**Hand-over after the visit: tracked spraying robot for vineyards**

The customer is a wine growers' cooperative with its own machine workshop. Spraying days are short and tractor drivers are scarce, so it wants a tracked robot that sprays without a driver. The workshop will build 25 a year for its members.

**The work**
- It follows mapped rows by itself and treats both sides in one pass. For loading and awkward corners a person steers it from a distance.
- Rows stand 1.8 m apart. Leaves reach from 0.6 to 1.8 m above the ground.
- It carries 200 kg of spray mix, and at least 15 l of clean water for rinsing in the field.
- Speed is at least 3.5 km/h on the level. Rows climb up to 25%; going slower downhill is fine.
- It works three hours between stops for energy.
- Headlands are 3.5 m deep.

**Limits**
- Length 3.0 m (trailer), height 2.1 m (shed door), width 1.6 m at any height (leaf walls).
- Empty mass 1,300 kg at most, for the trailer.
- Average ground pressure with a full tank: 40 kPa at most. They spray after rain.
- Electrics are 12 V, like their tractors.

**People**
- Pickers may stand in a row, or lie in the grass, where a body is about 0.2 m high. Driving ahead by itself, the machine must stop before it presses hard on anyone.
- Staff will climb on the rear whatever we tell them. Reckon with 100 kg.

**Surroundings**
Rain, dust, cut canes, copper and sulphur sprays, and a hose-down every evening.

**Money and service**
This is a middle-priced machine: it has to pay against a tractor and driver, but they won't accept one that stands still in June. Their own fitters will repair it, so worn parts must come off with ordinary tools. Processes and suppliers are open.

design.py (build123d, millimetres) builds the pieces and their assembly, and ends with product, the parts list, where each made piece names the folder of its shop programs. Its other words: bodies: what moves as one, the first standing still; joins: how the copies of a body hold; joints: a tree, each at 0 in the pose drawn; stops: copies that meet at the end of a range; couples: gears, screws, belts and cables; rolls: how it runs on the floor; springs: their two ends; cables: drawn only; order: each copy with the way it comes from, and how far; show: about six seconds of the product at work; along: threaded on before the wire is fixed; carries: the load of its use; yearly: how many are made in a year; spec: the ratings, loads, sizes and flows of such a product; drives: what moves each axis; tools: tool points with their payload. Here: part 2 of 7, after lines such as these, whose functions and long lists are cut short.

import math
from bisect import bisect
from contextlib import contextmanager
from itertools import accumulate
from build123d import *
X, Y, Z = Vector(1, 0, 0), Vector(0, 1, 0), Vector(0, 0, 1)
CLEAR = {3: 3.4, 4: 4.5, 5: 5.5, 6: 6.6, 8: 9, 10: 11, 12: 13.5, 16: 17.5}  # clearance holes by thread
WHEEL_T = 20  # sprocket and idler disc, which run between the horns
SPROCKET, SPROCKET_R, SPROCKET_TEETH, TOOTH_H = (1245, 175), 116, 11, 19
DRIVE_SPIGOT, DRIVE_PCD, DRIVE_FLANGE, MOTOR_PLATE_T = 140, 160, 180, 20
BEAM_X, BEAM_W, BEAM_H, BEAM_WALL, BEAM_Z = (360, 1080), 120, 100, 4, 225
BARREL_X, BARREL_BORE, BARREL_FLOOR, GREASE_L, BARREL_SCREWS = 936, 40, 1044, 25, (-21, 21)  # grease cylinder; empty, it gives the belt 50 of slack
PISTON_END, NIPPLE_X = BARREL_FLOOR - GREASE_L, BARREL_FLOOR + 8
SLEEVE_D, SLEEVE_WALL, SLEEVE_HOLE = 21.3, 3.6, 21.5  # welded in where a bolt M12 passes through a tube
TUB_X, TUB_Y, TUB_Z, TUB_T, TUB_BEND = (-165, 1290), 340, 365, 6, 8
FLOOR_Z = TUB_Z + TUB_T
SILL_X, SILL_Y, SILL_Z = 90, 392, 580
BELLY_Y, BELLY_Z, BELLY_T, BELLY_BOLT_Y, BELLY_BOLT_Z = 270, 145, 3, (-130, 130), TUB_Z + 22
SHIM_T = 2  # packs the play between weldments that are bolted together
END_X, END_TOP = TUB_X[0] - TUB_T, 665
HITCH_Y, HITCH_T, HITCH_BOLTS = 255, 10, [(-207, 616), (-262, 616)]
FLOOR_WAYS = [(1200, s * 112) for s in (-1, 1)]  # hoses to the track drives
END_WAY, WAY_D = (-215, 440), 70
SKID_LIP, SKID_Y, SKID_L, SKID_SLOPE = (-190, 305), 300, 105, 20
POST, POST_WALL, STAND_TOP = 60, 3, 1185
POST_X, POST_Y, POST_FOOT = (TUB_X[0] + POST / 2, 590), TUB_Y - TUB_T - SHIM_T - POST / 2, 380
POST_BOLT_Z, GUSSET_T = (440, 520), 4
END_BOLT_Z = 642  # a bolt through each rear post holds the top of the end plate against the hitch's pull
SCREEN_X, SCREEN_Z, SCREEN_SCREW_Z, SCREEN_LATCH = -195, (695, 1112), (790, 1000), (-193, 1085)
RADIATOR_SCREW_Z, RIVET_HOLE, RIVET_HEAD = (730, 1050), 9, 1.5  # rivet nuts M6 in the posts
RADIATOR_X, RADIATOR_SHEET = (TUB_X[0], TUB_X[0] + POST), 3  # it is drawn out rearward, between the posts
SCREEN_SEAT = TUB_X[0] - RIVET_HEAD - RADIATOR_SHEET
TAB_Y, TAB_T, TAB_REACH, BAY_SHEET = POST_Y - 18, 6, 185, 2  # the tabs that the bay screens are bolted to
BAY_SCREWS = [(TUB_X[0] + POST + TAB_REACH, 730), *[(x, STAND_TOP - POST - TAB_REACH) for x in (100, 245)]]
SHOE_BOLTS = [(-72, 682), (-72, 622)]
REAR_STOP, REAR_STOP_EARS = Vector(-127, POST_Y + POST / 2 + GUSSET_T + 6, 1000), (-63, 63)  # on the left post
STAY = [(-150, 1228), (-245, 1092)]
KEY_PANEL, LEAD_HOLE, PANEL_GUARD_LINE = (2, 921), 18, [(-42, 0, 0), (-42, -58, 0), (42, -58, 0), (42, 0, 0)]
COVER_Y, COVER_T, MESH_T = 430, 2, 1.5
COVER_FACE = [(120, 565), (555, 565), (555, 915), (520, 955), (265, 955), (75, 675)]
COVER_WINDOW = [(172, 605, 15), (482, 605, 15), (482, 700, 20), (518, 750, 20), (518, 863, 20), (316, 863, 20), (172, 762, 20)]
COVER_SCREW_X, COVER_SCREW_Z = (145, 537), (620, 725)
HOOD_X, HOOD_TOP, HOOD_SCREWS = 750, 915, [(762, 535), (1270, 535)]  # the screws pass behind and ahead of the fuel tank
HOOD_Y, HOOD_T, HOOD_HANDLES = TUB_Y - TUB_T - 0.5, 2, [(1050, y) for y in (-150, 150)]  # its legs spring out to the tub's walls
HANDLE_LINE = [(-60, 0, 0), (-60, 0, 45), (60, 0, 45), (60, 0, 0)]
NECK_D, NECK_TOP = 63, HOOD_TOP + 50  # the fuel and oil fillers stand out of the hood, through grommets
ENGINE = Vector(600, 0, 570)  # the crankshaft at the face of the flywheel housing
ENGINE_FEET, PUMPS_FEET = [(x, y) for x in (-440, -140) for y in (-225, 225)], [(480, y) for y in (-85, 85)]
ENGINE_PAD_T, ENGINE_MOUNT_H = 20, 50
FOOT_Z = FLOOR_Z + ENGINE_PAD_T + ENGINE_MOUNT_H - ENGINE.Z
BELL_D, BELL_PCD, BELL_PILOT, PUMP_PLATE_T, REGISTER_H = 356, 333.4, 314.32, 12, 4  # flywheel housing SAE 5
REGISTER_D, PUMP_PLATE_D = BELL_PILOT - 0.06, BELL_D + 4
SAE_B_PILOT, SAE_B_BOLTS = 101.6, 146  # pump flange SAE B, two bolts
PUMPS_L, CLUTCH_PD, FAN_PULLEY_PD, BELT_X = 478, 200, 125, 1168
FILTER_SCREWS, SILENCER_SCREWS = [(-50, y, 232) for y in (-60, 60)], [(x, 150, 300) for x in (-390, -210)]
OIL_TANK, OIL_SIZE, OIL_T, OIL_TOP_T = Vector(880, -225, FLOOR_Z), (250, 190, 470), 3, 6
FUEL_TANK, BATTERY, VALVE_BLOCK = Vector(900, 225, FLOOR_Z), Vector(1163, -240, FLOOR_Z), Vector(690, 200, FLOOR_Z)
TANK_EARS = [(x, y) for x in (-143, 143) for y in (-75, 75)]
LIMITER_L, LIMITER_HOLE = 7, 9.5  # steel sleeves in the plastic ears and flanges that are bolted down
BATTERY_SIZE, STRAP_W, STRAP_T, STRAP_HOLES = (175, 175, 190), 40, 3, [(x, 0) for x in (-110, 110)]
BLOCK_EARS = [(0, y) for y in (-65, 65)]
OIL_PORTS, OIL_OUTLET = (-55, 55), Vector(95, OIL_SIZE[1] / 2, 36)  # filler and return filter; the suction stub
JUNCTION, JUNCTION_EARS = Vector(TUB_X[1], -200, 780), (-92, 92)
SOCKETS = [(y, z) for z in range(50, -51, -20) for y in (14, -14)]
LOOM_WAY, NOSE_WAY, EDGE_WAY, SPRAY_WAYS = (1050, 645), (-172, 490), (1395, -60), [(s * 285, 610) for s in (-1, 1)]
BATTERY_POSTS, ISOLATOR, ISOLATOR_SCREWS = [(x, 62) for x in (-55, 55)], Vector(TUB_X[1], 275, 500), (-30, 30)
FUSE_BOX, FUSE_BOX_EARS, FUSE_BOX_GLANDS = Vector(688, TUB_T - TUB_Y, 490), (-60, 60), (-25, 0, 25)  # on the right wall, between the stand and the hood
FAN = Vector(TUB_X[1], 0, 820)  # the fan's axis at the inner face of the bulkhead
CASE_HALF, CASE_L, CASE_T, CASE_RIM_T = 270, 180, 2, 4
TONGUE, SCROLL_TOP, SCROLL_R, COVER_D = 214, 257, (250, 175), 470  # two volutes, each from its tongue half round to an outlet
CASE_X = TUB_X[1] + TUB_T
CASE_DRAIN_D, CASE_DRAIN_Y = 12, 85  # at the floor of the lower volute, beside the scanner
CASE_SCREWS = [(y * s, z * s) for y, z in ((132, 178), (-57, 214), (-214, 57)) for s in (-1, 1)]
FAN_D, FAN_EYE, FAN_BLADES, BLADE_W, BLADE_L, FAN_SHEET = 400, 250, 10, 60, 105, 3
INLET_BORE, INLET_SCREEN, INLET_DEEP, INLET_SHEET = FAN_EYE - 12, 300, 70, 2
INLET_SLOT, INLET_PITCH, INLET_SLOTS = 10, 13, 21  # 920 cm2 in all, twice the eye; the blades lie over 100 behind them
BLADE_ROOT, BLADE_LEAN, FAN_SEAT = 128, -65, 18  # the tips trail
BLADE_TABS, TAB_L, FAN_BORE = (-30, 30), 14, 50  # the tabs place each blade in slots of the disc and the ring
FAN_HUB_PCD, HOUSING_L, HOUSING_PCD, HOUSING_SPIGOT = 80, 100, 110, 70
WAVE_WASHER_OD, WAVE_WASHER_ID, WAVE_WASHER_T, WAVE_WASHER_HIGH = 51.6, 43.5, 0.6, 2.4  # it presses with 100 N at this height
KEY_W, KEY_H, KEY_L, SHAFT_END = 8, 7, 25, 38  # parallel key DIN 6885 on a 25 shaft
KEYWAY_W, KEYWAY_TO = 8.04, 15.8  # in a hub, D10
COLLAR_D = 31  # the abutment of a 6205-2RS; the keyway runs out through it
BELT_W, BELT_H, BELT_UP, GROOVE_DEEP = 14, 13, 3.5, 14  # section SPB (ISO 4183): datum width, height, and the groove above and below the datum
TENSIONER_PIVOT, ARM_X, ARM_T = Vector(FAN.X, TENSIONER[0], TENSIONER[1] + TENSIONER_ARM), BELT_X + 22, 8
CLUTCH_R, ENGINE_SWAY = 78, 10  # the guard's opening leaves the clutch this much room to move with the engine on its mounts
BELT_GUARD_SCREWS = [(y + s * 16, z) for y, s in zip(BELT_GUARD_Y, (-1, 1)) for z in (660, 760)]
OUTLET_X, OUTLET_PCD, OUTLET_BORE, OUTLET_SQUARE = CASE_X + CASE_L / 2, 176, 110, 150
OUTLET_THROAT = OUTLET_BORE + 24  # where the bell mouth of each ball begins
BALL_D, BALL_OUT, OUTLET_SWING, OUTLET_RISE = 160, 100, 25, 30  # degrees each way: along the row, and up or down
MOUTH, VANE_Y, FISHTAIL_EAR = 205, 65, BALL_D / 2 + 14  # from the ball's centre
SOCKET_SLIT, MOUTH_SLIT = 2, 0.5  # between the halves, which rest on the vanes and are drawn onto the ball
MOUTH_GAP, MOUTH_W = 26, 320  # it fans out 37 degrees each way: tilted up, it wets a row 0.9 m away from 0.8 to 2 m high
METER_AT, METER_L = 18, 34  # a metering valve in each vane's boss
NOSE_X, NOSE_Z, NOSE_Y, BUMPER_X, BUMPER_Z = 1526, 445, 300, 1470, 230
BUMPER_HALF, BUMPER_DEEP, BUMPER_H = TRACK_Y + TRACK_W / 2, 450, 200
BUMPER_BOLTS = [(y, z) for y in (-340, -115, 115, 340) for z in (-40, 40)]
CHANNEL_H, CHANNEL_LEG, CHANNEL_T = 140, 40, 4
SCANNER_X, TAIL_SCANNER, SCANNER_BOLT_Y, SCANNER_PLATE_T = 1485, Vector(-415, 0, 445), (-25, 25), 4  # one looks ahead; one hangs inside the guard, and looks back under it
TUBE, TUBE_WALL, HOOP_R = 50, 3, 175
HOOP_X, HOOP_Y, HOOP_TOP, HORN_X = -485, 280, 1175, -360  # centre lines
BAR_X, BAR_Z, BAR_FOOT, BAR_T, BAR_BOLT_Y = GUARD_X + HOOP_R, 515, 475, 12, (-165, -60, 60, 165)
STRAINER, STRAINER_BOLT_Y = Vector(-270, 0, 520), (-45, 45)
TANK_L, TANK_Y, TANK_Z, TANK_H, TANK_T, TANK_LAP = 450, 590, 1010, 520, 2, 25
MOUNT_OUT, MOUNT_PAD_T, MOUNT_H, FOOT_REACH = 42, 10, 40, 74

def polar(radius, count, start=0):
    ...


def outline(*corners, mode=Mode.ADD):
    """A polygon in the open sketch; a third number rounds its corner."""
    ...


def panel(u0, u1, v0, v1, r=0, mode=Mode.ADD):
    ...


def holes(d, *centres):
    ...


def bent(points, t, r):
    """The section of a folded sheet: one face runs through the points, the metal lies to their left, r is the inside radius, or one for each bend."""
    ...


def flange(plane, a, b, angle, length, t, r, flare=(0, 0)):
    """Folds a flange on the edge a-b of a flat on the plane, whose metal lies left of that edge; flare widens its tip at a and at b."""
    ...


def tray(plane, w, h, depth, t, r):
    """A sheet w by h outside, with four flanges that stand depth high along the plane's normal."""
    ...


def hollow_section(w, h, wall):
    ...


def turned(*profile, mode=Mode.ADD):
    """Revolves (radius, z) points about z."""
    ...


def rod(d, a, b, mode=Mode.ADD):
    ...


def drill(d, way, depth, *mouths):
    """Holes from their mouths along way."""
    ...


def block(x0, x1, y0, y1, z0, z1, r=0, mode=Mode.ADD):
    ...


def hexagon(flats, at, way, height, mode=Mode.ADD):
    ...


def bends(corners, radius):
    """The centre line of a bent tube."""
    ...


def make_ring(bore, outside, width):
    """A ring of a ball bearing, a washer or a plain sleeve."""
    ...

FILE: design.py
def make_piston_seal():
    with BuildPart() as seal:
        Torus(18.55, 1.75)
    return seal.part


def make_grease_barrel():
    floor, long = BARREL_FLOOR - BARREL_X, BEAM_X[1] - BARREL_X
    r = BARREL_BORE / 2
    with BuildPart() as barrel:
        turned((r + 1, 0), (29, 0), (30, 1), (30, long - 1), (29, long), (0, long), (0, floor + 18), (12, floor + 18), (12, floor), (r, floor), (r, 3))
        drill(10, Y, 22, (0, -30, NIPPLE_X - BARREL_X))
        drill(8, -Z, 16, *[(x, 0, long) for x in BARREL_SCREWS])
    return barrel.part


def make_motor_plate():
    x, z = SPROCKET
    with BuildPart() as plate:
        with BuildSketch(Plane.XZ):
            outline((925, BEAM_Z - 42, 6), (1110, BEAM_Z - 50, 30), (x - 60, z - 80), (x, z), (x, z + 100), (1060, z + 100, 30), (925, BEAM_Z + 42, 6))
            with Locations(SPROCKET):
                Circle(100)
            holes(DRIVE_SPIGOT, SPROCKET)
            holes(CLEAR[10], *[(x + u, z + v) for u, v in polar(DRIVE_PCD / 2, 8, 22.5)])
        extrude(amount=MOTOR_PLATE_T / 2, both=True)
    return plate.part


def make_travel_motor():
    """The fixed part of a track drive; z points outward from the belt's middle."""
    face, r = -BEAM_W / 2, DRIVE_SPIGOT / 2 - 0.03
    with BuildPart() as motor:
        turned((0, -165), (56, -165), (62, -159), (62, face - 14), (r, face - 14), (r, face), (DRIVE_FLANGE / 2, face), (DRIVE_FLANGE / 2, face + 22), (50, face + 22), (50, 55), (0, 55))
        block(-48, 48, -38, 38, -205, -160, 5)  # brake valve, ports and speed pickup
        drill(10, Z, 20, *[(x, y, face) for x, y in polar(DRIVE_PCD / 2, 8, 22.5)])
    return motor.part


def make_travel_drum():
    face, r = -WHEEL_T / 2, DRIVE_SPIGOT / 2 - 0.03
    with BuildPart() as drum:
        turned((50.1, -37.5), (DRIVE_FLANGE / 2, -37.5), (DRIVE_FLANGE / 2, face), (r, face), (r, -face), (68, 2 - face), (68, 78), (62, 84), (0, 84), (0, 55.5), (50.1, 55.5))
        drill(10, -Z, 22, *[(x, y, face) for x, y in polar(DRIVE_PCD / 2, 8)])
        for x, y in polar(42, 2, 90):  # oil plugs
            hexagon(14, (x, y, 84), Z, 5)
    return drum.part


def make_sprocket():
    with BuildPart() as sprocket:
        with BuildSketch():
            Circle(SPROCKET_R)
            with BuildSketch(mode=Mode.PRIVATE) as tooth:
                outline((SPROCKET_R - 4, -18), (SPROCKET_R + TOOTH_H, -7, 5), (SPROCKET_R + TOOTH_H, 7, 5), (SPROCKET_R - 4, 18))
            with PolarLocations(0, SPROCKET_TEETH):
                add(tooth.sketch)
            holes(DRIVE_SPIGOT, (0, 0))
            holes(CLEAR[10], *polar(DRIVE_PCD / 2, 8))
        extrude(amount=WHEEL_T / 2, both=True)
    return sprocket.part


# Chassis


def floor_screws():
    groups = [(OIL_TANK, TANK_EARS), (FUEL_TANK, TANK_EARS), (BATTERY, STRAP_HOLES), (VALVE_BLOCK, BLOCK_EARS)]
    return [[at + Vector(x, y) for x, y in ears] for at, ears in groups]


def make_tub():
    under = SILL_Z - TUB_T
    with BuildPart() as tub:
        with BuildSketch(Plane.YZ.offset(TUB_X[0])):
            bent([(-SILL_Y, under), (-TUB_Y, under), (-TUB_Y, TUB_Z), (TUB_Y, TUB_Z), (TUB_Y, under), (SILL_Y, under)], TUB_T, TUB_BEND)
        extrude(amount=TUB_X[1] - TUB_X[0])
        block(TUB_X[0], SILL_X, -SILL_Y, SILL_Y, under - 18, SILL_Z, mode=Mode.SUBTRACT)
        drill(CLEAR[12], Y, 2 * TUB_Y, *[(x, -TUB_Y, z) for x in POST_X for z in POST_BOLT_Z])
        drill(CLEAR[6], Y, 2 * TUB_Y, *[(x, -TUB_Y, z) for x, z in HOOD_SCREWS])
        drill(6, -Z, TUB_T, *[p for group in floor_screws() for p in group])
        drill(6, -Y, TUB_T, *[FUSE_BOX + Z * z for z in FUSE_BOX_EARS])
        drill(WAY_D, -Z, TUB_T, *[(x, y, FLOOR_Z) for x, y in FLOOR_WAYS], (330, 0, FLOOR_Z))  # hose ways and the sump's drain
    return tub.part


def make_end_plate():
    with BuildPart() as plate:
        with BuildSketch(Plane.YZ):
            panel(-TUB_Y, TUB_Y, TUB_Z, END_TOP, 14)
            holes(6, *[(y, STRAINER.Z + 70) for y in STRAINER_BOLT_Y])
            holes(CLEAR[12], *[(s * POST_Y, END_BOLT_Z) for s in (-1, 1)])
            holes(WAY_D, END_WAY)
        extrude(amount=TUB_T)
    return plate.part


def make_skid():
    """A scoop under the tail; its origin is the lower lip."""
    rise = math.tan(math.radians(SKID_SLOPE))
    cheek = (TUB_Z - SKID_LIP[1]) / math.cos(math.radians(SKID_SLOPE))
    with BuildPart() as skid:
        with BuildSketch(Plane.YZ):
            bent([(-SKID_Y, cheek), (-SKID_Y, 0), (SKID_Y, 0), (SKID_Y, cheek)], 5, 6)
        extrude(amount=SKID_L)
        with BuildSketch(Plane.XZ):
            outline((0, cheek), (SKID_L, cheek - SKID_L * rise), (SKID_L, cheek))
        extrude(amount=SKID_Y, both=True, mode=Mode.SUBTRACT)
    return skid.part


def make_hitch_lug():
    with BuildPart() as lug:
        with BuildSketch(Plane.XZ):
            outline((END_X, TUB_Z + 15), (END_X, END_TOP - 5), (-292, 645, 22), (-292, 587, 22), (-222, 572, 20), (END_X - 20, TUB_Z + 15, 4))
            holes(CLEAR[16], *HITCH_BOLTS)
        extrude(amount=HITCH_T / 2, both=True)
    return lug.part


def shim(d, spots):
    (u0, u1), (v0, v1) = ((min(c) - 22, max(c) + 22) for c in zip(*spots))
    with BuildPart() as plate:
        with BuildSketch(Plane.XZ):
            panel(u0, u1, v0, v1, 6)
            holes(CLEAR[d], *spots)
        extrude(amount=SHIM_T / 2, both=True)
    return plate.part


def make_hitch_shim():
    return shim(16, HITCH_BOLTS)


def make_post_shim():
    return shim(12, [(0, z) for z in POST_BOLT_Z])


def make_bulkhead():
    """Closes the tub and is the back wall of the fan case."""
    top = FAN.Z + CASE_HALF + 12
    with BuildPart() as wall:
        with BuildSketch(Plane.YZ):
            outline((-TUB_Y, TUB_Z, 14), (TUB_Y, TUB_Z, 14), (TUB_Y, HOOD_TOP + 5, 40), (170, top, 120), (-170, top, 120), (-TUB_Y, HOOD_TOP + 5, 40))
            holes(HOUSING_SPIGOT, (0, FAN.Z))
            holes(CLEAR[10], *[(y, FAN.Z + z) for y, z in polar(HOUSING_PCD / 2, 6)])
            holes(WAY_D, NOSE_WAY, *SPRAY_WAYS)
            holes(26, (ISOLATOR.Y, ISOLATOR.Z))
            holes(CLEAR[6], *[(ISOLATOR.Y + y, ISOLATOR.Z) for y in ISOLATOR_SCREWS])
            holes(6, *[(JUNCTION.Y, JUNCTION.Z + z) for z in JUNCTION_EARS], *BELT_GUARD_SCREWS)
            holes(8, *[(y, BELLY_BOLT_Z) for y in BELLY_BOLT_Y])
            holes(CLEAR[12], (TENSIONER_PIVOT.Y, TENSIONER_PIVOT.Z))
        extrude(amount=TUB_T)
    return wall.part


def make_nose():
    """Carries the front scanner, and ties the ribs that carry the bumper's beam."""
    with BuildPart() as nose:
        with BuildSketch(Plane.XY.offset(NOSE_Z)):
            outline((CASE_X, -NOSE_Y), (NOSE_X, -NOSE_Y, 6), (NOSE_X, NOSE_Y, 6), (CASE_X, NOSE_Y))
            holes(CLEAR[6], *[(SCANNER_X, y) for y in SCANNER_BOLT_Y])
            holes(WAY_D, EDGE_WAY)
        extrude(amount=-TUB_T)
    return nose.part


def make_nose_rib():
    top, leg, web, half = NOSE_Z - TUB_T, BUMPER_X - CHANNEL_LEG - 2, BUMPER_X - CHANNEL_T, CHANNEL_H / 2 - 14
    with BuildPart() as rib:
        with BuildSketch(Plane.XZ):
            outline((CASE_X, top), (CASE_X, TUB_Z + 5), (leg - 30, BUMPER_Z - half, 20), (web, BUMPER_Z - half), (web, BUMPER_Z + half), (leg, BUMPER_Z + half, 3), (leg, BUMPER_Z + BUMPER_H / 2, 20), (NOSE_X - 20, top - 15), (NOSE_X - 20, top))
        extrude(amount=2.5, both=True)
    return rib.part


def make_bumper_beam():
    """A channel across both tracks; x = 0 is its face."""
    half = CHANNEL_H / 2
    with BuildPart() as beam:
        with BuildSketch(Plane.XZ):
            bent([(-CHANNEL_LEG, -half), (0, -half), (0, half), (-CHANNEL_LEG, half)], CHANNEL_T, 8)
        extrude(amount=BUMPER_HALF - 20, both=True)
        drill(CLEAR[8], -X, CHANNEL_T, *[(0, y, z) for y, z in BUMPER_BOLTS])
        drill(16, -X, CHANNEL_T, (0, 0, 0))
    return beam.part


def make_scanner_plate():
    """A stirrup under the pump frame, which also keeps drips off the scanner."""
    rear, low = BAR_X + SCANNER_PLATE_T, TAIL_SCANNER.Z
    with BuildPart() as plate:
        with BuildSketch(Plane.XZ):
            bent([(rear, BAR_FOOT), (rear, low), (HORN_X, low), (HORN_X, BAR_Z - TUBE / 2)], SCANNER_PLATE_T, SCANNER_PLATE_T)
        extrude(amount=48, both=True)
        drill(CLEAR[6], Z, SCANNER_PLATE_T, *[TAIL_SCANNER + Y * y for y in SCANNER_BOLT_Y])
    return plate.part


def make_engine_pad():
    with BuildPart() as pad:
        with BuildSketch():
            RectangleRounded(90, 90, 12)
            holes(12, (0, 0))
        extrude(amount=ENGINE_PAD_T)
    return pad.part


def make_cover_bracket():
    face = COVER_Y - COVER_T - MESH_T
    with BuildPart() as bracket:
        with BuildSketch(Plane.YZ):
            bent([(-face, COVER_SCREW_Z[1] + 18), (-face, SILL_Z), (-TUB_Y - 14, SILL_Z)], 6, 6)
        extrude(amount=13, both=True)
        drill(6, Y, 6, *[(0, -face, z) for z in COVER_SCREW_Z])
    return bracket.part


def make_cover():
    """The right cover, with a bevel all round; y = 0 is its inner face."""
    bevel, reach = 50, 38
    edges = list(zip(COVER_FACE, COVER_FACE[1:] + COVER_FACE[:1]))
    ways = [Vector(*b) - Vector(*a) for a, b in edges]
    flares = [reach * math.cos(math.radians(bevel)) * math.tan(math.radians(u.get_angle(v)) / 2) for u, v in zip(ways[-1:] + ways, ways)]
    with BuildPart() as cover:
        with BuildSketch(Plane.XZ):
            outline(*COVER_FACE)
            outline(*COVER_WINDOW, mode=Mode.SUBTRACT)
            holes(CLEAR[6], *[(x, z) for x in COVER_SCREW_X for z in COVER_SCREW_Z])
        extrude(amount=COVER_T)
        for k, (a, b) in enumerate(edges):
            relief = ways[k].normalized() * COVER_T
            flange(Plane.XZ, Vector(*a) + relief, Vector(*b) - relief, -bevel, reach, COVER_T, COVER_T, (flares[k] + 2, flares[(k + 1) % len(edges)] + 2))
    return cover.part


def make_left_cover():
    return mirror(make_cover(), Plane.XZ)


def make_cover_mesh():
    with BuildPart() as mesh:
        with BuildSketch(Plane.XZ):
            outline((128, 592, 6), (551, 592, 6), (551, 885, 6), (305, 885, 6), (140, 770, 6), (128, 740, 6))
            holes(CLEAR[6], *[(x, z) for x in COVER_SCREW_X for z in COVER_SCREW_Z])
            for z, first, last in ((648, 190, 470), (726, 190, 470), (812, 300, 504)):
                with Locations(*[(x, z) for x in range(first, last + 1, 10)]):
                    Rectangle(3, 68, mode=Mode.SUBTRACT)
        extrude(amount=MESH_T / 2, both=True)
    return mesh.part


def hood_necks():
    return [(OIL_TANK.X + OIL_PORTS[0], OIL_TANK.Y, HOOD_TOP), (FUEL_TANK.X, FUEL_TANK.Y, HOOD_TOP)]


def make_bay_hood():
    low = HOOD_SCREWS[0][1] - 20
    with BuildPart() as hood:
        with BuildSketch(Plane.YZ.offset(HOOD_X)):
            bent([(HOOD_Y, low), (HOOD_Y, HOOD_TOP), (-HOOD_Y, HOOD_TOP), (-HOOD_Y, low)], HOOD_T, 4)
        extrude(amount=TUB_X[1] - 1 - HOOD_X)
        drill(8.7, Y, 2 * HOOD_Y, *[(x, -HOOD_Y, z) for x, z in HOOD_SCREWS])  # for clinch nuts
        drill(WAY_D, -Z, HOOD_T, *hood_necks())
        drill(WAY_D, Y, HOOD_T, (LOOM_WAY[0], -HOOD_Y, LOOM_WAY[1]))  # a keyhole, so that the hood lifts off the loom
        block(LOOM_WAY[0] - 20, LOOM_WAY[0] + 20, -HOOD_Y, HOOD_T - HOOD_Y, low, LOOM_WAY[1], mode=Mode.SUBTRACT)
    return hood.part


def make_hood_handle():
    with BuildPart() as handle:
        with BuildSketch(Plane(HANDLE_LINE[0])):
            Circle(4)
        sweep(path=bends(HANDLE_LINE, 16))
    return handle.part


# Stand


def make_stand_post():
    with BuildPart() as post:
        with BuildSketch(Plane.XY.offset(POST_FOOT)):
            hollow_section(POST, POST, POST_WALL)
        extrude(amount=STAND_TOP - POST - POST_FOOT)
        drill(SLEEVE_HOLE, Y, POST, *[(0, -POST / 2, z) for z in POST_BOLT_Z])
    return post.part


def make_screen_post():
    """A post with holes in its rear face for the rivet nuts of the radiator and its screen, and one right through for the end plate's bolt."""
    with BuildPart() as post:
        add(make_stand_post())
        drill(RIVET_HOLE, X, 10, *[(-POST / 2, 0, z) for z in SCREEN_SCREW_Z + RADIATOR_SCREW_Z])
        drill(SLEEVE_HOLE, X, POST, (-POST / 2, 0, END_BOLT_Z))
    return post.part


def make_stand_beam():
    with BuildPart() as beam:
        with BuildSketch(Plane.XZ):
            hollow_section(POST, POST, POST_WALL)
        extrude(amount=POST_Y + POST / 2, both=True)
        drill(6, Z, 10, (0, 0, -POST / 2))  # vent
    return beam.part


def make_stand_rail():
    with BuildPart() as rail:
        with BuildSketch(Plane.YZ.offset(POST_X[0] + POST / 2)):
            hollow_section(POST, POST, POST_WALL)
        extrude(amount=POST_X[1] - POST_X[0] - POST)
        drill(CLEAR[12], -Z, 10, *[(x, 0, POST / 2) for x in (-MOUNT_OUT, TANK_L + MOUNT_OUT)])
    return rail.part


def make_stand_gusset():
    x, low = TUB_X[0] + 3, STAND_TOP - POST - 8
    with BuildPart() as gusset:
        with BuildSketch(Plane.XZ):
            outline((x, SILL_Z - 10, 4), (x + 70, SILL_Z - 10, 4), (x + 70, low, 114), (24, low, 1), (24, STAND_TOP - 3, 4), (x, STAND_TOP - 3, 4))
        extrude(amount=GUSSET_T / 2, both=True)
    return gusset.part


def make_stand_band():
    with BuildPart() as band:
        with BuildSketch(Plane.XZ):
            panel(TUB_X[0] + 3, 24, STAND_TOP - 54, STAND_TOP - 3, 4)
        extrude(amount=GUSSET_T / 2, both=True)
    return band.part


def make_post_shoe():
    x = TUB_X[0] + 3
    with BuildPart() as shoe:
        with BuildSketch(Plane.XZ):
            outline((x, SILL_Z, 6), (x + 75, SILL_Z, 6), (x + 165, 660, 20), (x + 165, 705, 10), (x, 705, 6))
            holes(24, (x + 125, 670))  # lifting eye
            holes(CLEAR[12], *SHOE_BOLTS)
        extrude(amount=3, both=True)
    return shoe.part


def make_bay_screen():
    """Keeps hands from the engine's belt, between the post and the cover; it comes off with the tank in place."""
    with BuildPart() as screen:
        with BuildSketch(Plane.XZ):
            panel(TUB_X[0] + POST + 12, 270, SILL_Z + 10, STAND_TOP - POST - 3, 8)
            holes(CLEAR[6], *BAY_SCREWS, *[(KEY_PANEL[0], KEY_PANEL[1] + s * 38) for s in (-1, 1)])
            holes(LEAD_HOLE, KEY_PANEL)
        extrude(amount=BAY_SHEET / 2, both=True)
    return screen.part


def make_screen_tab():
    """The origin is the mouth of its tapped hole; its end at +x is welded."""
    with BuildPart() as tab:
        with BuildSketch():
            outline((-15, -15, 8), (TAB_REACH, -15), (TAB_REACH, 15), (-15, 15, 8))
            holes(6, (0, 0))
        extrude(amount=-TAB_T)
    return tab.part


def make_stop_plate():
    with BuildPart() as plate:
        with BuildSketch():
            RectangleRounded(56, 2 * REAR_STOP_EARS[1] + 24, 6)
            holes(6, *[(0, v) for v in REAR_STOP_EARS])
        extrude(amount=-6)
    return plate.part


def make_stop_station():
    """A stop button above a reset button; z points out of its face."""
    with BuildPart() as box:
        block(-34, 34, -53, 53, 0, 53, 5)
        block(-12, 12, REAR_STOP_EARS[0] - 9, REAR_STOP_EARS[1] + 9, 0, 3)
        rod(29, (0, 22, 53), (0, 22, 63))
        drill(18.2, -Z, 20, (0, 22, 63))
        rod(29, (0, -26, 53), (0, -26, 62))
        rod(22, (0, -26, 62), (0, -26, 64))
        rod(20, (-34, -30, 26), (-52, -30, 26))  # gland
        drill(CLEAR[6], Z, 3, *[(0, v, 0) for v in REAR_STOP_EARS])
    return box.part


def make_key_panel():
    """The engine's key switch and lamp, with a stop button; z points out of its face."""
    with BuildPart() as box:
        block(-46, 46, -56, 56, 0, 46, 6)
        rod(26, (-18, 26, 46), (-18, 26, 56))
        block(-21, -15, 14, 38, 56, 76, 2)
        rod(18, (-20, -24, 46), (-20, -24, 52))
        drill(6, Z, 14, (0, -38, 0), (0, 38, 0))
        drill(LEAD_HOLE + 10, Z, 4, (0, 0, 0))  # the loom leaves from a recess
        rod(29, (18, -14, 46), (18, -14, 56))
        drill(18.2, -Z, 20, (18, -14, 56))
    return box.part


def make_panel_stop():
    with BuildPart() as button:
        turned((0, -5), (9, -5), (9, 15), (18, 15), (18, 23, 4), (11, 31, 8), (0, 31))
    return button.part


def make_panel_guard():
    with BuildPart() as guard:
        with BuildSketch(Plane(PANEL_GUARD_LINE[0], z_dir=-Y)):
            Circle(4)
        sweep(path=bends(PANEL_GUARD_LINE, 16))
    return guard.part


def make_radiator():
    """Water and oil cores side by side, with a guarded electric fan."""
    (x0, x1), half, seat = RADIATOR_X, POST_Y - POST / 2 - 6, SCREEN_SEAT + RADIATOR_SHEET
    with BuildPart() as radiator:
        block(x0 + 5, x1, -half, half, 715, 1060)
        for z in (672, 1060):
            block(x0, x1 + 6, -half, half, z, z + 48, 6)
        block(x1, x1 + 3, -half, half, 705, 1075)
        for s in (-1, 1):  # a flange behind each post
            block(SCREEN_SEAT, x0 + 10, *sorted((s * (half - RADIATOR_SHEET), s * half)), 705, 1075)
            block(SCREEN_SEAT, seat, *sorted((s * half, s * (POST_Y + 14))), 705, 1075)
        rod(350, (x1, 0, 890), (x1 + 55, 0, 890))
        rod(110, (x1, 0, 890), (x1 + 90, 0, 890))
        for y, z in ((-190, 1085), (190, 696)):
            rod(32, (x1, y, z), (x1 + 45, y, z))
        rod(30, (x1, -236, 1085), (x1 + 50, -236, 1085))  # filler neck with its pressure cap
        rod(30, (x1 + 35, -236, 1085), (x1 + 35, -236, 1110))
        rod(46, (x1 + 35, -236, 1105), (x1 + 35, -236, 1120))
        rod(20, (SCREEN_X + 2, SCREEN_LATCH[0], SCREEN_LATCH[1]), (x0 + 2, SCREEN_LATCH[0], SCREEN_LATCH[1]))
        drill(6, X, 16, (SCREEN_X + 2, *SCREEN_LATCH))
        drill(CLEAR[6], X, RADIATOR_SHEET, *[(SCREEN_SEAT, s * POST_Y, z) for s in (-1, 1) for z in RADIATOR_SCREW_Z + SCREEN_SCREW_Z])
    return radiator.part


def make_radiator_screen():
    x, half, tip = SCREEN_SEAT, POST_Y - 22, POST_Y + 24
    with BuildPart() as screen:
        with BuildSketch(Plane.XY.offset(SCREEN_Z[0])):
            bent([(x, -tip), (x, 2 - half), (SCREEN_X + 2, 2 - half), (SCREEN_X + 2, half - 2), (x, half - 2), (x, tip)], 2, 2)
        extrude(amount=SCREEN_Z[1] - SCREEN_Z[0])
        with BuildSketch(Plane.YZ.offset(SCREEN_X)):
            with Locations((0, 868)):
                with GridLocations(16, 158, 33, 2):
                    Rectangle(10, 148)
            with Locations((0, 1050)):
                with GridLocations(176, 0, 3, 1):
                    Rectangle(164, 8)
        extrude(amount=2, mode=Mode.SUBTRACT)
        drill(CLEAR[6], X, 2, (SCREEN_X, *SCREEN_LATCH), *[(x - 2, s * POST_Y, z) for s in (-1, 1) for z in SCREEN_SCREW_Z], (SCREEN_X, *STAY[1]))
        drill(14, X, 2, *[(x - 2, s * POST_Y, z) for s in (-1, 1) for z in RADIATOR_SCREW_Z])  # round the heads of the radiator's screws
    return screen.part


def make_stay_lug():
    y, z = STAY[0]
    with BuildPart() as lug:
        with BuildSketch(Plane.XZ.offset(-y - 30)):
            bent([(SCREEN_X, z + 22), (SCREEN_X, STAND_TOP), (TUB_X[0] + POST - 10, STAND_TOP)], 6, 6)
        extrude(amount=115)
        with BuildSketch(Plane.YZ.offset(SCREEN_X)):
            outline((y - 85, STAND_TOP + 22), (y - 16, z + 22), (y - 85, z + 22))
            with Locations(STAY[0]):
                Circle(3)
        extrude(amount=6, mode=Mode.SUBTRACT)
    return lug.part


def make_screen_stay():
    with BuildPart() as stay:
        with BuildSketch(Plane.YZ):
            with BuildLine(mode=Mode.PRIVATE) as middle:
                Line(*STAY)
            SlotArc(middle.wire(), 13)
            for at, d in zip(STAY, (36, 20)):
                with Locations(at):
                    Circle(d / 2)
            holes(CLEAR[6], *STAY)
        extrude(amount=-4)
    return stay.part


def make_thumb_screw(length):
    with BuildPart() as screw:
        turned((0, -length), (3, -length), (3, 0), (14, 0), (14, 5, 2), (0, 5))
        block(-4, 4, -13, 13, 4, 14, 2)
    return screw.part


# Engine and oil hydraulics: the origin is the crankshaft at the face of the flywheel housing


def spline_shaft(d, a, b, mode=Mode.ADD):
    """SAE B spline with 13 teeth."""
    star = [p for pair in zip(polar(d / 2, 13), polar(d / 2 - 2, 13, 180 / 13)) for p in pair]
    add(Solid.extrude(Plane.YZ.offset(a) * Face(Wire.make_polygon(star)), X * (b - a)), mode=mode)


def make_engine():
    with BuildPart() as engine:
        block(-490, -90, -125, 125, -95, 250, 15)  # crankcase
        block(-470, -120, -110, 110, -172, -80, 20)  # sump
        block(-480, -105, -95, 95, 240, 380, 10)  # head
        block(-465, -120, -70, 70, 370, 460, 22)  # rocker cover
        block(-512, -480, -140, 110, -70, 240, 12)  # timing case
        rod(BELL_D, (-95, 0, 0), (0, 0, 0))
        block(-95, -5, -80, 80, 150, 232, 6)
        block(-410, -190, -195, -110, 110, 215, 12)  # injection pump
        block(-440, -150, -150, -90, 290, 350, 14)  # inlet manifold
        block(-420, -180, 90, 185, 255, 300, 8)  # exhaust manifold
        rod(84, (-300, -120, 10), (-300, -225, 10))  # oil filter
        rod(92, (-310, 160, 40), (-90, 160, 40))  # starter
        rod(120, (-530, 150, 190), (-470, 150, 190))  # alternator
        rod(110, (-550, 0, 210), (-500, 0, 210))  # water pump
        rod(44, (-400, 0, 455), (-400, 0, 480))  # filler cap
        for x, y in ENGINE_FEET:
            block(x - 40, x + 40, min(0, y) - 30, max(0, y) + 30, FOOT_Z, FOOT_Z + 10)
            block(x - 30, x + 30, min(0, 0.72 * y), max(0, 0.72 * y), FOOT_Z + 5, -40)
        drill(CLEAR[12], Z, 10, *[(x, y, FOOT_Z) for x, y in ENGINE_FEET])
        drill(54.1, X, 520, (-520, 0, 0))
        drill(305, -X, 76, (0, 0, 0))
        drill(BELL_PILOT, -X, 2 * REGISTER_H, (0, 0, 0))
        drill(10, -X, 22, *[(0, y, z) for y, z in polar(BELL_PCD / 2, 8, 22.5)])
        drill(8, -Z, 18, *FILTER_SCREWS, *SILENCER_SCREWS)
    return engine.part


def make_crankshaft():
    with BuildPart() as crank:
        rod(54, (-530, 0, 0), (-60, 0, 0))
        rod(120, (-548, 0, 0), (-512.5, 0, 0))
        rod(295, (-75.5, 0, 0), (-22, 0, 0))  # flywheel
        rod(110, (-22, 0, 0), (-8, 0, 0))  # flexible coupling
        spline_shaft(22.1, -45, -8, Mode.SUBTRACT)
    return crank.part

def make_air_filter():
    z = FILTER_SCREWS[0][2]
    with BuildPart() as cleaner:
        block(-80, -20, -75, 75, z, z + 4)
        block(-30, -20, -45, 45, z + 2, z + 60)
        rod(130, (35, -150, z + 85), (35, 150, z + 85))
        rod(50, (35, -110, z + 85), (-45, -110, z + 85))
        drill(CLEAR[8], Z, 4, *FILTER_SCREWS)
    return cleaner.part


def make_silencer():
    """Drum and tail pipe are lagged, and drawn with the heat shield that stands round them."""
    z = SILENCER_SCREWS[0][2]
    line = [(-135, 212, z + 105), (-95, 212, z + 105), (0, 230, z + 195), (85, 230, z + 195), (85, 400, z + 195)]
    with BuildPart() as silencer:
        block(-410, -190, 125, 175, z, z + 8)
        block(-330, -270, 130, 200, z + 4, z + 80, 8)
        rod(102, (-450, 212, z + 105), (-130, 212, z + 105))
        with BuildSketch(Plane(line[0], z_dir=X)):
            Circle(33)
        sweep(path=bends(line, 50))
        drill(62, -Y, 15, line[-1])  # the pipe ends inside the shield
        drill(39, -Y, 80, line[-1])
        drill(CLEAR[8], Z, 8, *SILENCER_SCREWS)
    return silencer.part


def pump_disc():
    """The pump plate as it is cut."""
    with BuildPart() as disc:
        with BuildSketch(Plane.XY.offset(-REGISTER_H)):
            Circle(PUMP_PLATE_D / 2)
            holes(SAE_B_PILOT, (0, 0))
            holes(CLEAR[10], *polar(BELL_PCD / 2, 8, 22.5))
            holes(12, *polar(SAE_B_BOLTS / 2, 2))
        extrude(amount=PUMP_PLATE_T + REGISTER_H)
    return disc.part


def make_pump_plate():
    """Its register centres it in the flywheel housing, and is cut in one set-up with the pumps' pilot."""
    r = REGISTER_D / 2
    with BuildPart() as plate:
        add(pump_disc())
        turned((r, 0), (r, -REGISTER_H), (BELL_D, -REGISTER_H), (BELL_D, 0), mode=Mode.SUBTRACT)
    return plate.part


def make_oil_pumps():
    face, end = PUMP_PLATE_T, PUMP_PLATE_T + PUMPS_L
    with BuildPart() as pumps:
        rod(SAE_B_PILOT - 0.06, (face - 9, 0, 0), (face, 0, 0))
        block(face, face + 15, -88, 88, -58, 58, 5)
        rod(108, (face, 0, 0), (end, 0, 0))
        for x in (face + 60, face + 205):  # a swash-plate pump for each track, with its two coils
            block(x, x + 135, -60, 60, -72, 78, 12)
            block(x + 25, x + 110, -45, 45, 70, 122, 6)
            rod(38, (x + 67, -98, 100), (x + 67, 98, 100))
        block(face + 360, face + 450, -56, 56, -75, 60, 14)  # gear pump
        block(end - 14, end, -22, 22, 40, 128)
        block(end - 14, end, -55, 55, FOOT_Z + 5, 0)  # the foot that carries this end and the belt's pull
        block(end - 35, end + 15, -110, 110, FOOT_Z, FOOT_Z + 10)
        drill(CLEAR[12], Z, 10, *[(x, y, FOOT_Z) for x, y in PUMPS_FEET])
        drill(CLEAR[12], X, 15, *[(face, y, z) for y, z in polar(SAE_B_BOLTS / 2, 2)])
        drill(30.1, X, PUMPS_L + 9, (face - 9, 0, 0))
        drill(8, -X, 14, (end, 0, 112))
    return pumps.part


def make_pump_shaft():
    end = PUMP_PLATE_T + PUMPS_L
    with BuildPart() as shaft:
        spline_shaft(22, -42, 2)
        rod(30, (2, 0, 0), (end + 8, 0, 0))
        rod(25, (end, 0, 0), (end + 88, 0, 0))
        block(end + 25, end + 75, -4, 4, 0, 15.5)  # key
        drill(10, -X, 30, (end + 88, 0, 0))
    return shaft.part


def v_groove(pitch_d, z):
    """The belt's groove, as points of a rim that is followed toward +z."""
    r, lean = pitch_d / 2, math.tan(math.radians(17))
    return [(r + v, z + s * (BELT_W / 2 + v * lean)) for s, v in ((-1, BELT_UP), (-1, -GROOVE_DEEP), (1, -GROOVE_DEEP), (1, BELT_UP))]


def make_clutch_coil():
    with BuildPart() as coil:
        turned((17.6, 0), (75, 0), (75, 40), (17.6, 40))
        block(-15, 15, 60, 126, 0, 5)  # the tab that stops it turning
        drill(CLEAR[8], Z, 5, (0, 112, 0))
    return coil.part


def make_clutch_pulley():
    z, r = BELT_X - ENGINE.X - PUMP_PLATE_T - PUMPS_L, CLUTCH_PD / 2 + BELT_UP
    with BuildPart() as pulley:
        turned((12.5, 8), (17.5, 8), (17.5, 40.5), (CLUTCH_R, 40.5), (CLUTCH_R, 58), (45, 58), (45, z - 12), (r, z - 12), *v_groove(CLUTCH_PD, z), (r, z + 12), (12.5, z + 12))
        block(-4, 4, 0, 15.8, 0, z + 12, mode=Mode.SUBTRACT)
    return pulley.part


def make_end_washer():
    with BuildPart() as washer:
        with BuildSketch():
            Circle(21)
            holes(CLEAR[10], (0, 0))
        extrude(amount=5)
    return washer.part


def make_oil_tank_base():
    with BuildPart() as base:
        with BuildSketch():
            RectangleRounded(2 * TANK_EARS[-1][0] + 26, OIL_SIZE[1] + 6, 8)
            holes(CLEAR[6], *TANK_EARS)
        extrude(amount=4)
    return base.part


def make_oil_tank_shell():
    x, y = OIL_SIZE[0] / 2, OIL_SIZE[1] / 2
    with BuildPart() as shell:
        with BuildSketch(Plane.XY.offset(4)):
            bent([(x, -y), (x, y), (-x, y), (-x, -y)], OIL_T, 6)
        extrude(amount=OIL_SIZE[2] - OIL_TOP_T - 4)
        drill(21, -Y, OIL_T, OIL_OUTLET)
    return shell.part


def make_oil_tank_side():
    with BuildPart() as side:
        with BuildSketch(Plane.XZ):
            panel(OIL_T - OIL_SIZE[0] / 2, OIL_SIZE[0] / 2 - OIL_T, 4, OIL_SIZE[2] - OIL_TOP_T)
        extrude(amount=OIL_T / 2, both=True)
    return side.part


def make_oil_tank_top():
    with BuildPart() as top:
        with BuildSketch():
            RectangleRounded(OIL_SIZE[0] + 6, OIL_SIZE[1] + 6, 8)
            holes(50, *[(x, 0) for x in OIL_PORTS])
            holes(6, *[(x, y) for x in OIL_PORTS for y in (-38, 38)])
        extrude(amount=-OIL_TOP_T)
    return top.part


def make_oil_stub():
    return make_ring(21, 25, 35)


def filler_neck(low, top):
    """With its cap."""
    r = NECK_D / 2
    turned((0, low), (r, low), (r, top - 32), (r - 4, top - 32), (r - 4, top - 30), (r, top - 30), (r, top, 4), (0, top))


def make_oil_fitting(deep, filler=False):
    """A filler breather or a return filter that hangs in the tank's top."""
    with BuildPart() as fitting:
        turned((0, -deep), (24, -deep), (24, 0), (46, 0), (46, 5), (29, 5), (29, 48, 6), (0, 48))
        if filler:
            filler_neck(30, NECK_TOP - OIL_TANK.Z - OIL_SIZE[2])
        drill(CLEAR[6], Z, 5, (0, -38, 0), (0, 38, 0))
    return fitting.part


def make_fuel_tank():
    with BuildPart() as tank:
        block(-128, 128, -98, 98, 0, 490, 20)
        for x, y in TANK_EARS:
            block(min(0.7 * x, 1.09 * x), max(0.7 * x, 1.09 * x), y - 16, y + 16, 0, LIMITER_L)
        filler_neck(480, NECK_TOP - FUEL_TANK.Z)
        drill(LIMITER_HOLE, Z, LIMITER_L, *[(x, y, 0) for x, y in TANK_EARS])
    return tank.part


def make_battery():
    w, d, h = BATTERY_SIZE
    with BuildPart() as battery:
        block(-w / 2, w / 2, -d / 2, d / 2, 0, h, 5)
        for x, y in BATTERY_POSTS:
            rod(17, (x, y, h - 1), (x, y, h + 18))
    return battery.part


def make_battery_fuse():
    """Clamps on the plus post; three bolted fuses lie under its cover."""
    with BuildPart() as holder:
        block(-16, 70, -18, 18, 0, 28, 4)
        drill(17, Z, 18, (0, 0, 0))
    return holder.part


def make_engine_fuse_box():
    """y = 0 lies on the tub's wall; its lid faces the bay."""
    with BuildPart() as box:
        block(-40, 40, 0, 62, -48, 48, 5)
        block(-42, 42, 48, 52, -50, 50, 1.5)
        block(-12, 12, 0, 6, FUSE_BOX_EARS[0] - 9, FUSE_BOX_EARS[1] + 9)
        for x in FUSE_BOX_GLANDS:
            rod(18, (x, 30, 46), (x, 30, 53))
        drill(CLEAR[6], Y, 6, *[(0, 0, z) for z in FUSE_BOX_EARS])
    return box.part


def make_isolator():
    """z = 0 lies on the inner face of the bulkhead."""
    with BuildPart() as isolator:
        block(-40, 40, -16, 16, -12, 0, 3)
        turned((0, -45), (22, -45), (22, 0), (12.5, 0), (12.5, 24), (0, 24))
        for x in (-12, 12):
            rod(10, (x, 0, -45), (x, 0, -62))
        drill(12.2, -Z, 20, (0, 0, 24))
        drill(6, -Z, 12, *[(x, 0, 0) for x in ISOLATOR_SCREWS])
    return isolator.part


def make_isolator_key():
    with BuildPart() as key:
        rod(12, (0, 0, 4), (0, 0, 30))
        block(-9, 34, -4, 4, 26, 48, 3)
    return key.part


def strap_line():
    x, low, high, tip = BATTERY_SIZE[0] / 2 + 0.2 + STRAP_T / 2, STRAP_T / 2, BATTERY_SIZE[2] + STRAP_T / 2, STRAP_HOLES[1][0] + 14
    return [(-tip, 0, low), (-x, 0, low), (-x, 0, high), (x, 0, high), (x, 0, low), (tip, 0, low)]


def make_battery_strap():
    with BuildPart() as strap:
        with BuildSketch(Plane(strap_line()[0], x_dir=Y, z_dir=X)):
            Rectangle(STRAP_W, STRAP_T)
        sweep(path=bends(strap_line(), 2 * STRAP_T))
        drill(CLEAR[6], Z, STRAP_T, *[(x, y, 0) for x, y in STRAP_HOLES])
    return strap.part


def make_battery_stop():
    with BuildPart() as stop:
        with BuildSketch(Plane.XZ):
            outline((-35, 0), (35, 0), (35, 25, 6), (-35, 25, 6))
        extrude(amount=-6)
    return stop.part


def make_junction_box():
    """Twelve sealed sockets on two trunk cables; x = 0 lies on the bulkhead."""
    with BuildPart() as box:
        block(-40, 0, -30, 30, -80, 80, 4)
        block(-6, 0, -12, 12, JUNCTION_EARS[0] - 10, JUNCTION_EARS[1] + 10)
        for y, z in SOCKETS:
            rod(14, (-40, y, z), (-62, y, z))
        for z in (20, 55):
            rod(20, (-20, -30, z), (-20, -44, z))
        drill(CLEAR[6], -X, 6, *[(0, 0, z) for z in JUNCTION_EARS])
    return box.part


def make_valve_block():
    with BuildPart() as valves:
        block(-35, 35, -78, 78, 0, 8)
        block(-40, 40, -48, 48, 0, 85, 3)
        for y in (-24, 24):
            rod(36, (0, y, 80), (0, y, 145))
        drill(CLEAR[6], Z, 8, *[(x, y, 0) for x, y in BLOCK_EARS])
    return valves.part


# Blower: the plates lie about the fan's axis, which is z for the turned pieces


def make_case_half():
    """The upper volute, from its tongue to the right outlet; z = 0 is the fan's axis."""
    with BuildPart() as half:
        with BuildSketch(Plane.YZ):
            bent([(TONGUE, 0), (TONGUE, SCROLL_TOP), (-CASE_HALF, SCROLL_TOP), (-CASE_HALF, OUTLET_THROAT / 2 + 1)], CASE_T, SCROLL_R)
        extrude(amount=CASE_L)
    return half.part


def make_cut_off():
    """Parts the air from the wheel at the tongue, and turns it into the outlet."""
    high = OUTLET_THROAT / 2 + CASE_T
    with BuildPart() as vane:
        with BuildSketch(Plane.YZ):
            bent([(CASE_HALF, high), (TONGUE, high), (TONGUE, 0)], CASE_T, 45)
        extrude(amount=CASE_L)
    return vane.part


def make_case_rim():
    """The front wall of both volutes; the wheel goes in through it."""
    side, top = CASE_HALF + 16, SCROLL_TOP + 10
    corners = [(side, OUTLET_SQUARE / 2 + 10, 10), (150, top, 150), (-side, top, SCROLL_R[1] + 10)]
    with BuildPart() as rim:
        with BuildSketch(Plane.YZ):
            outline(*[(s * y, s * z, r) for s in (1, -1) for y, z, r in corners])
            holes(FAN_D + 10, (0, 0))
            holes(6, *CASE_SCREWS)
            holes(CASE_DRAIN_D, (CASE_DRAIN_Y, (CASE_DRAIN_D + CASE_T) / 2 - SCROLL_TOP))
        extrude(amount=CASE_RIM_T)
    return rim.part


def make_case_cover():
    with BuildPart() as cover:
        with BuildSketch(Plane.YZ):
            Circle(COVER_D / 2)
            holes(CLEAR[6], *CASE_SCREWS)
            holes(INLET_BORE, (0, 0))
        extrude(amount=3)
    return cover.part


def make_inlet_screen():
    """A slotted tray before the eye; z = 0 is its outer face."""
    with BuildPart() as screen:
        tray(Plane.XY, INLET_SCREEN, INLET_SCREEN, INLET_DEEP, INLET_SHEET, INLET_SHEET)
        with BuildSketch():
            with GridLocations(INLET_PITCH, 92, INLET_SLOTS, 3):
                Rectangle(INLET_SLOT, 88)
        extrude(amount=INLET_SHEET, mode=Mode.SUBTRACT)
        with BuildSketch(Plane.XZ, Plane.YZ):
            with Locations((0, INLET_DEEP / 2 + 3)):
                with GridLocations(INLET_PITCH, 0, INLET_SLOTS, 1):
                    Rectangle(INLET_SLOT, INLET_DEEP - 26)
        extrude(amount=INLET_SCREEN / 2, both=True, mode=Mode.SUBTRACT)
    return screen.part


def make_inlet_ring():
    return make_ring(INLET_BORE, INLET_BORE + 6, CASE_L + CASE_RIM_T - 20 - BLADE_W)


def make_outlet_flange():
    with BuildPart() as plate:
        with BuildSketch():
            Rectangle(CASE_L, OUTLET_SQUARE)
            holes(OUTLET_THROAT, (0, 0))
            holes(6, *polar(OUTLET_PCD / 2, 4, 45))
        extrude(amount=10)
    return plate.part


def make_outlet_ball():
    """A shell round the air pipe; z = 0 is the ball's centre."""
    foot, wall, bell = 10 - BALL_OUT, 4, (OUTLET_THROAT - OUTLET_BORE) / 2
    with BuildPart() as ball:
        Sphere(BALL_D / 2)
        Cylinder(BALL_D, BALL_D - 48, mode=Mode.INTERSECT)
        Sphere(BALL_D / 2 - wall, mode=Mode.SUBTRACT)
        rod(OUTLET_BORE + 2 * wall, (0, 0, foot), (0, 0, 53))
        for x, y in polar(1, 4, 45):
            drill(8, Vector(x, y, 0), wall + 2, (x * (OUTLET_BORE / 2 - 1), y * (OUTLET_BORE / 2 - 1), 0))  # they let the powder out
        with BuildSketch(Plane.XY.offset(foot)):
            RectangleRounded(OUTLET_SQUARE, OUTLET_SQUARE, 10)
            holes(LIMITER_HOLE, *polar(OUTLET_PCD / 2, 4, 45))
        extrude(amount=LIMITER_L)
        turned((0, foot - 1), (OUTLET_SQUARE / 2, foot - 1), (OUTLET_SQUARE / 2, foot), (OUTLET_BORE / 2, foot, bell), (OUTLET_BORE / 2, BALL_D), (0, BALL_D), mode=Mode.SUBTRACT)
    return ball.part


def make_fishtail_half():
    """The half on +x: a socket that leaves the ball's bore open at full tilt, and a mouth that fans out along y."""

    def duct(wall):
        gap, wide = MOUTH_GAP / 2, MOUTH_W / 2
        stations = ((18, 75, 76, 72), (55, 70, 79, 66), (100, 46, 86, 42), (150, 18, 119, 16), (MOUTH - 38, gap, wide - 29, 11), (MOUTH + 1 - wall / 4, gap, wide, 11))
        with BuildPart() as solid:
            for z, x, y, r in stations:
                with BuildSketch(Plane.XY.offset(z)):
                    RectangleRounded(2 * (x + wall), 2 * (y + wall), r + wall)
            loft(ruled=True)
        return solid.part

    with BuildPart() as half:
        add(Solid.make_sphere(BALL_D / 2 + 4).rotate(Axis.Z, 180))
        add(duct(4))
        block(0, 7, -FISHTAIL_EAR - 10, FISHTAIL_EAR + 10, -12, 16)
        add(Solid.make_sphere(BALL_D / 2).rotate(Axis.Z, 180), mode=Mode.SUBTRACT)
        add(duct(0), mode=Mode.SUBTRACT)
        with BuildSketch(Plane.XZ):
            outline((SOCKET_SLIT / 2, -15), (BALL_D, -15), (BALL_D, MOUTH), (MOUTH_SLIT / 2, MOUTH))
        extrude(amount=2 * BALL_D, both=True, mode=Mode.INTERSECT)
        drill(CLEAR[6], X, 7, *[(0, s * FISHTAIL_EAR, 2) for s in (-1, 1)])
        drill(CLEAR[6], X, 20, *[(0, s * VANE_Y, MOUTH - 18) for s in (-1, 1)])
    return half.part


def make_feed_vane():
    """A wing across the mouth; the liquid enters at the boss and leaves by a cross hole in the air stream."""
    with BuildPart() as vane:
        with BuildSketch(Plane.YZ):
            outline((-7.5, -12, 7), (7.5, -12, 7), (7.5, 22, 30), (1, 58), (-1, 58), (-7.5, 22, 30))
        extrude(amount=MOUTH_GAP / 2, both=True)
        rod(14, (0, 0, 28), (METER_AT, 0, 28))
        drill(CLEAR[6], X, MOUTH_GAP, (-MOUTH_GAP / 2, 0, 0))
        drill(7, -X, 13, (METER_AT, 0, 28))  # for a threaded insert
        drill(4, -X, METER_AT + 2, (METER_AT, 0, 28))
        drill(2.5, Y, 20, (0, -10, 28))
    return vane.part


def make_metering_valve():
    """A drip stop with a metering disc; z = 0 is its sealing face."""
    with BuildPart() as valve:
        turned((1.5, -9), (3, -9), (3, 0), (7, 0), (7, 8), (9, 8), (9, 25), (4, 25), (4, METER_L), (1.5, METER_L))
    return valve.part


def make_fan_housing():
    """z = 0 seats on the bulkhead. The 6205 at the pulley is fixed in a seat N7, against the shoulder that the wheel's thrust pulls it to;
    the one at the wheel slides in a seat H7, on a wave washer that presses the same way."""
    a, b, fixed, free = -HOUSING_L, 10, 51.98 / 2, 52.02 / 2
    floor = b - 15 - WAVE_WASHER_HIGH
    with BuildPart() as housing:
        turned((26.8, a), (34, a), (35, a + 1), (35, -16), (68, -16), (68, 0), (HOUSING_SPIGOT / 2 - 0.1, 0), (HOUSING_SPIGOT / 2 - 0.1, b - 1), (HOUSING_SPIGOT / 2 - 1.1, b), (26.8, b), (free, b - 0.8), (free, floor), (22, floor), (22, a + 15), (fixed, a + 15), (fixed, a + 0.8))
        drill(10, Z, 16, *[(x, y, -16) for x, y in polar(HOUSING_PCD / 2, 6)])
    return housing.part


def make_wave_washer():
    """Three waves."""
    wave = (WAVE_WASHER_HIGH - WAVE_WASHER_T) / 2
    rims = [Edge.make_spline([(x, y, wave + wave * math.cos(3 * math.atan2(y, x))) for x, y in polar(d / 2, 36)], periodic=True) for d in (WAVE_WASHER_ID, WAVE_WASHER_OD)]
    with BuildPart() as washer:
        extrude(Face.make_surface_from_curves(*rims), amount=WAVE_WASHER_T, dir=Z)
    return washer.part


def make_fan_shaft():
    a, b = -HOUSING_L, 10
    with BuildPart() as shaft:
        turned((0, a - SHAFT_END), (11.5, a - SHAFT_END), (12.5, a - SHAFT_END + 1), (12.5, a + 15), (16, a + 15), (16, b - 15), (12.5, b - 15), (12.5, b + SHAFT_END - 1), (11.5, b + SHAFT_END), (0, b + SHAFT_END))
        drill(10, Z, 26, (0, 0, a - SHAFT_END))
        drill(10, -Z, 26, (0, 0, b + SHAFT_END))
        with BuildSketch(Plane.YZ.offset(12.5 - 4)):
            with Locations((0, a - 20), (0, b + 20)):
                SlotOverall(KEY_L, KEY_W, rotation=90)
        extrude(amount=5, mode=Mode.SUBTRACT)
    return shaft.part


def hub_bore():
    drill(25.03, Z, SHAFT_END + 2, (0, 0, 0))
    block(0, KEYWAY_TO, -KEYWAY_W / 2, KEYWAY_W / 2, 0, SHAFT_END + 2, mode=Mode.SUBTRACT)


def make_fan_hub():
    """z = 0 bears on the bearing's inner ring."""
    top, r = SHAFT_END + 2, FAN_BORE / 2 - 0.01
    with BuildPart() as hub:
        turned((0, 0), (COLLAR_D / 2, 0), (COLLAR_D / 2, FAN_SEAT - 12), (52, FAN_SEAT - 12), (52, FAN_SEAT), (r, FAN_SEAT), (r, top - 1), (r - 1, top), (0, top))
        hub_bore()
        drill(8, Z, 12, *[(x, y, FAN_SEAT - 12) for x, y in polar(FAN_HUB_PCD / 2, 6, 30)])
    return hub.part


def make_fan_pulley():
    top, r, z = SHAFT_END + 2, FAN_PULLEY_PD / 2 + BELT_UP, FAN.X - HOUSING_L - BELT_X
    with BuildPart() as pulley:
        turned((0, 0), (COLLAR_D / 2, 0), (COLLAR_D / 2, 2), (27, 2), (27, z - 12), (r, z - 12), *v_groove(FAN_PULLEY_PD, z), (r, z + 12), (27, z + 12), (27, top), (0, top))
        hub_bore()
    return pulley.part


def blade_places():
    return [Rot(0, 0, 360 * k / FAN_BLADES) * Pos(BLADE_ROOT, 0, 0) * Rot(0, 0, BLADE_LEAN) * Pos(BLADE_L / 2, 0, 0) for k in range(FAN_BLADES)]


def tab_slots():
    with Locations(*[blade * Pos(x, 0, 0) for blade in blade_places() for x in BLADE_TABS]):
        Rectangle(TAB_L + 0.2, FAN_SHEET + 0.2, mode=Mode.SUBTRACT)


def make_fan_disc():
    """It is bored once the wheel is welded; the wheel is then balanced on its hub to G 6.3, by grinding the rims."""
    with BuildPart() as disc:
        with BuildSketch():
            Circle(FAN_D / 2)
            holes(FAN_BORE, (0, 0))
            holes(CLEAR[8], *polar(FAN_HUB_PCD / 2, 6, 30))
            tab_slots()
        extrude(amount=FAN_SHEET)
    return disc.part


def make_fan_ring():
    with BuildPart() as ring:
        with BuildSketch():
            Circle(FAN_D / 2)
            holes(FAN_EYE, (0, 0))
            tab_slots()
        extrude(amount=FAN_SHEET)
    return ring.part


def make_fan_blade():
    with BuildPart() as blade:
        with BuildSketch(Plane.XZ):
            panel(-BLADE_L / 2, BLADE_L / 2, 0, BLADE_W)
            for x in BLADE_TABS:
                panel(x - TAB_L / 2, x + TAB_L / 2, -FAN_SHEET, BLADE_W + FAN_SHEET)
        extrude(amount=FAN_SHEET / 2, both=True)
    return blade.part
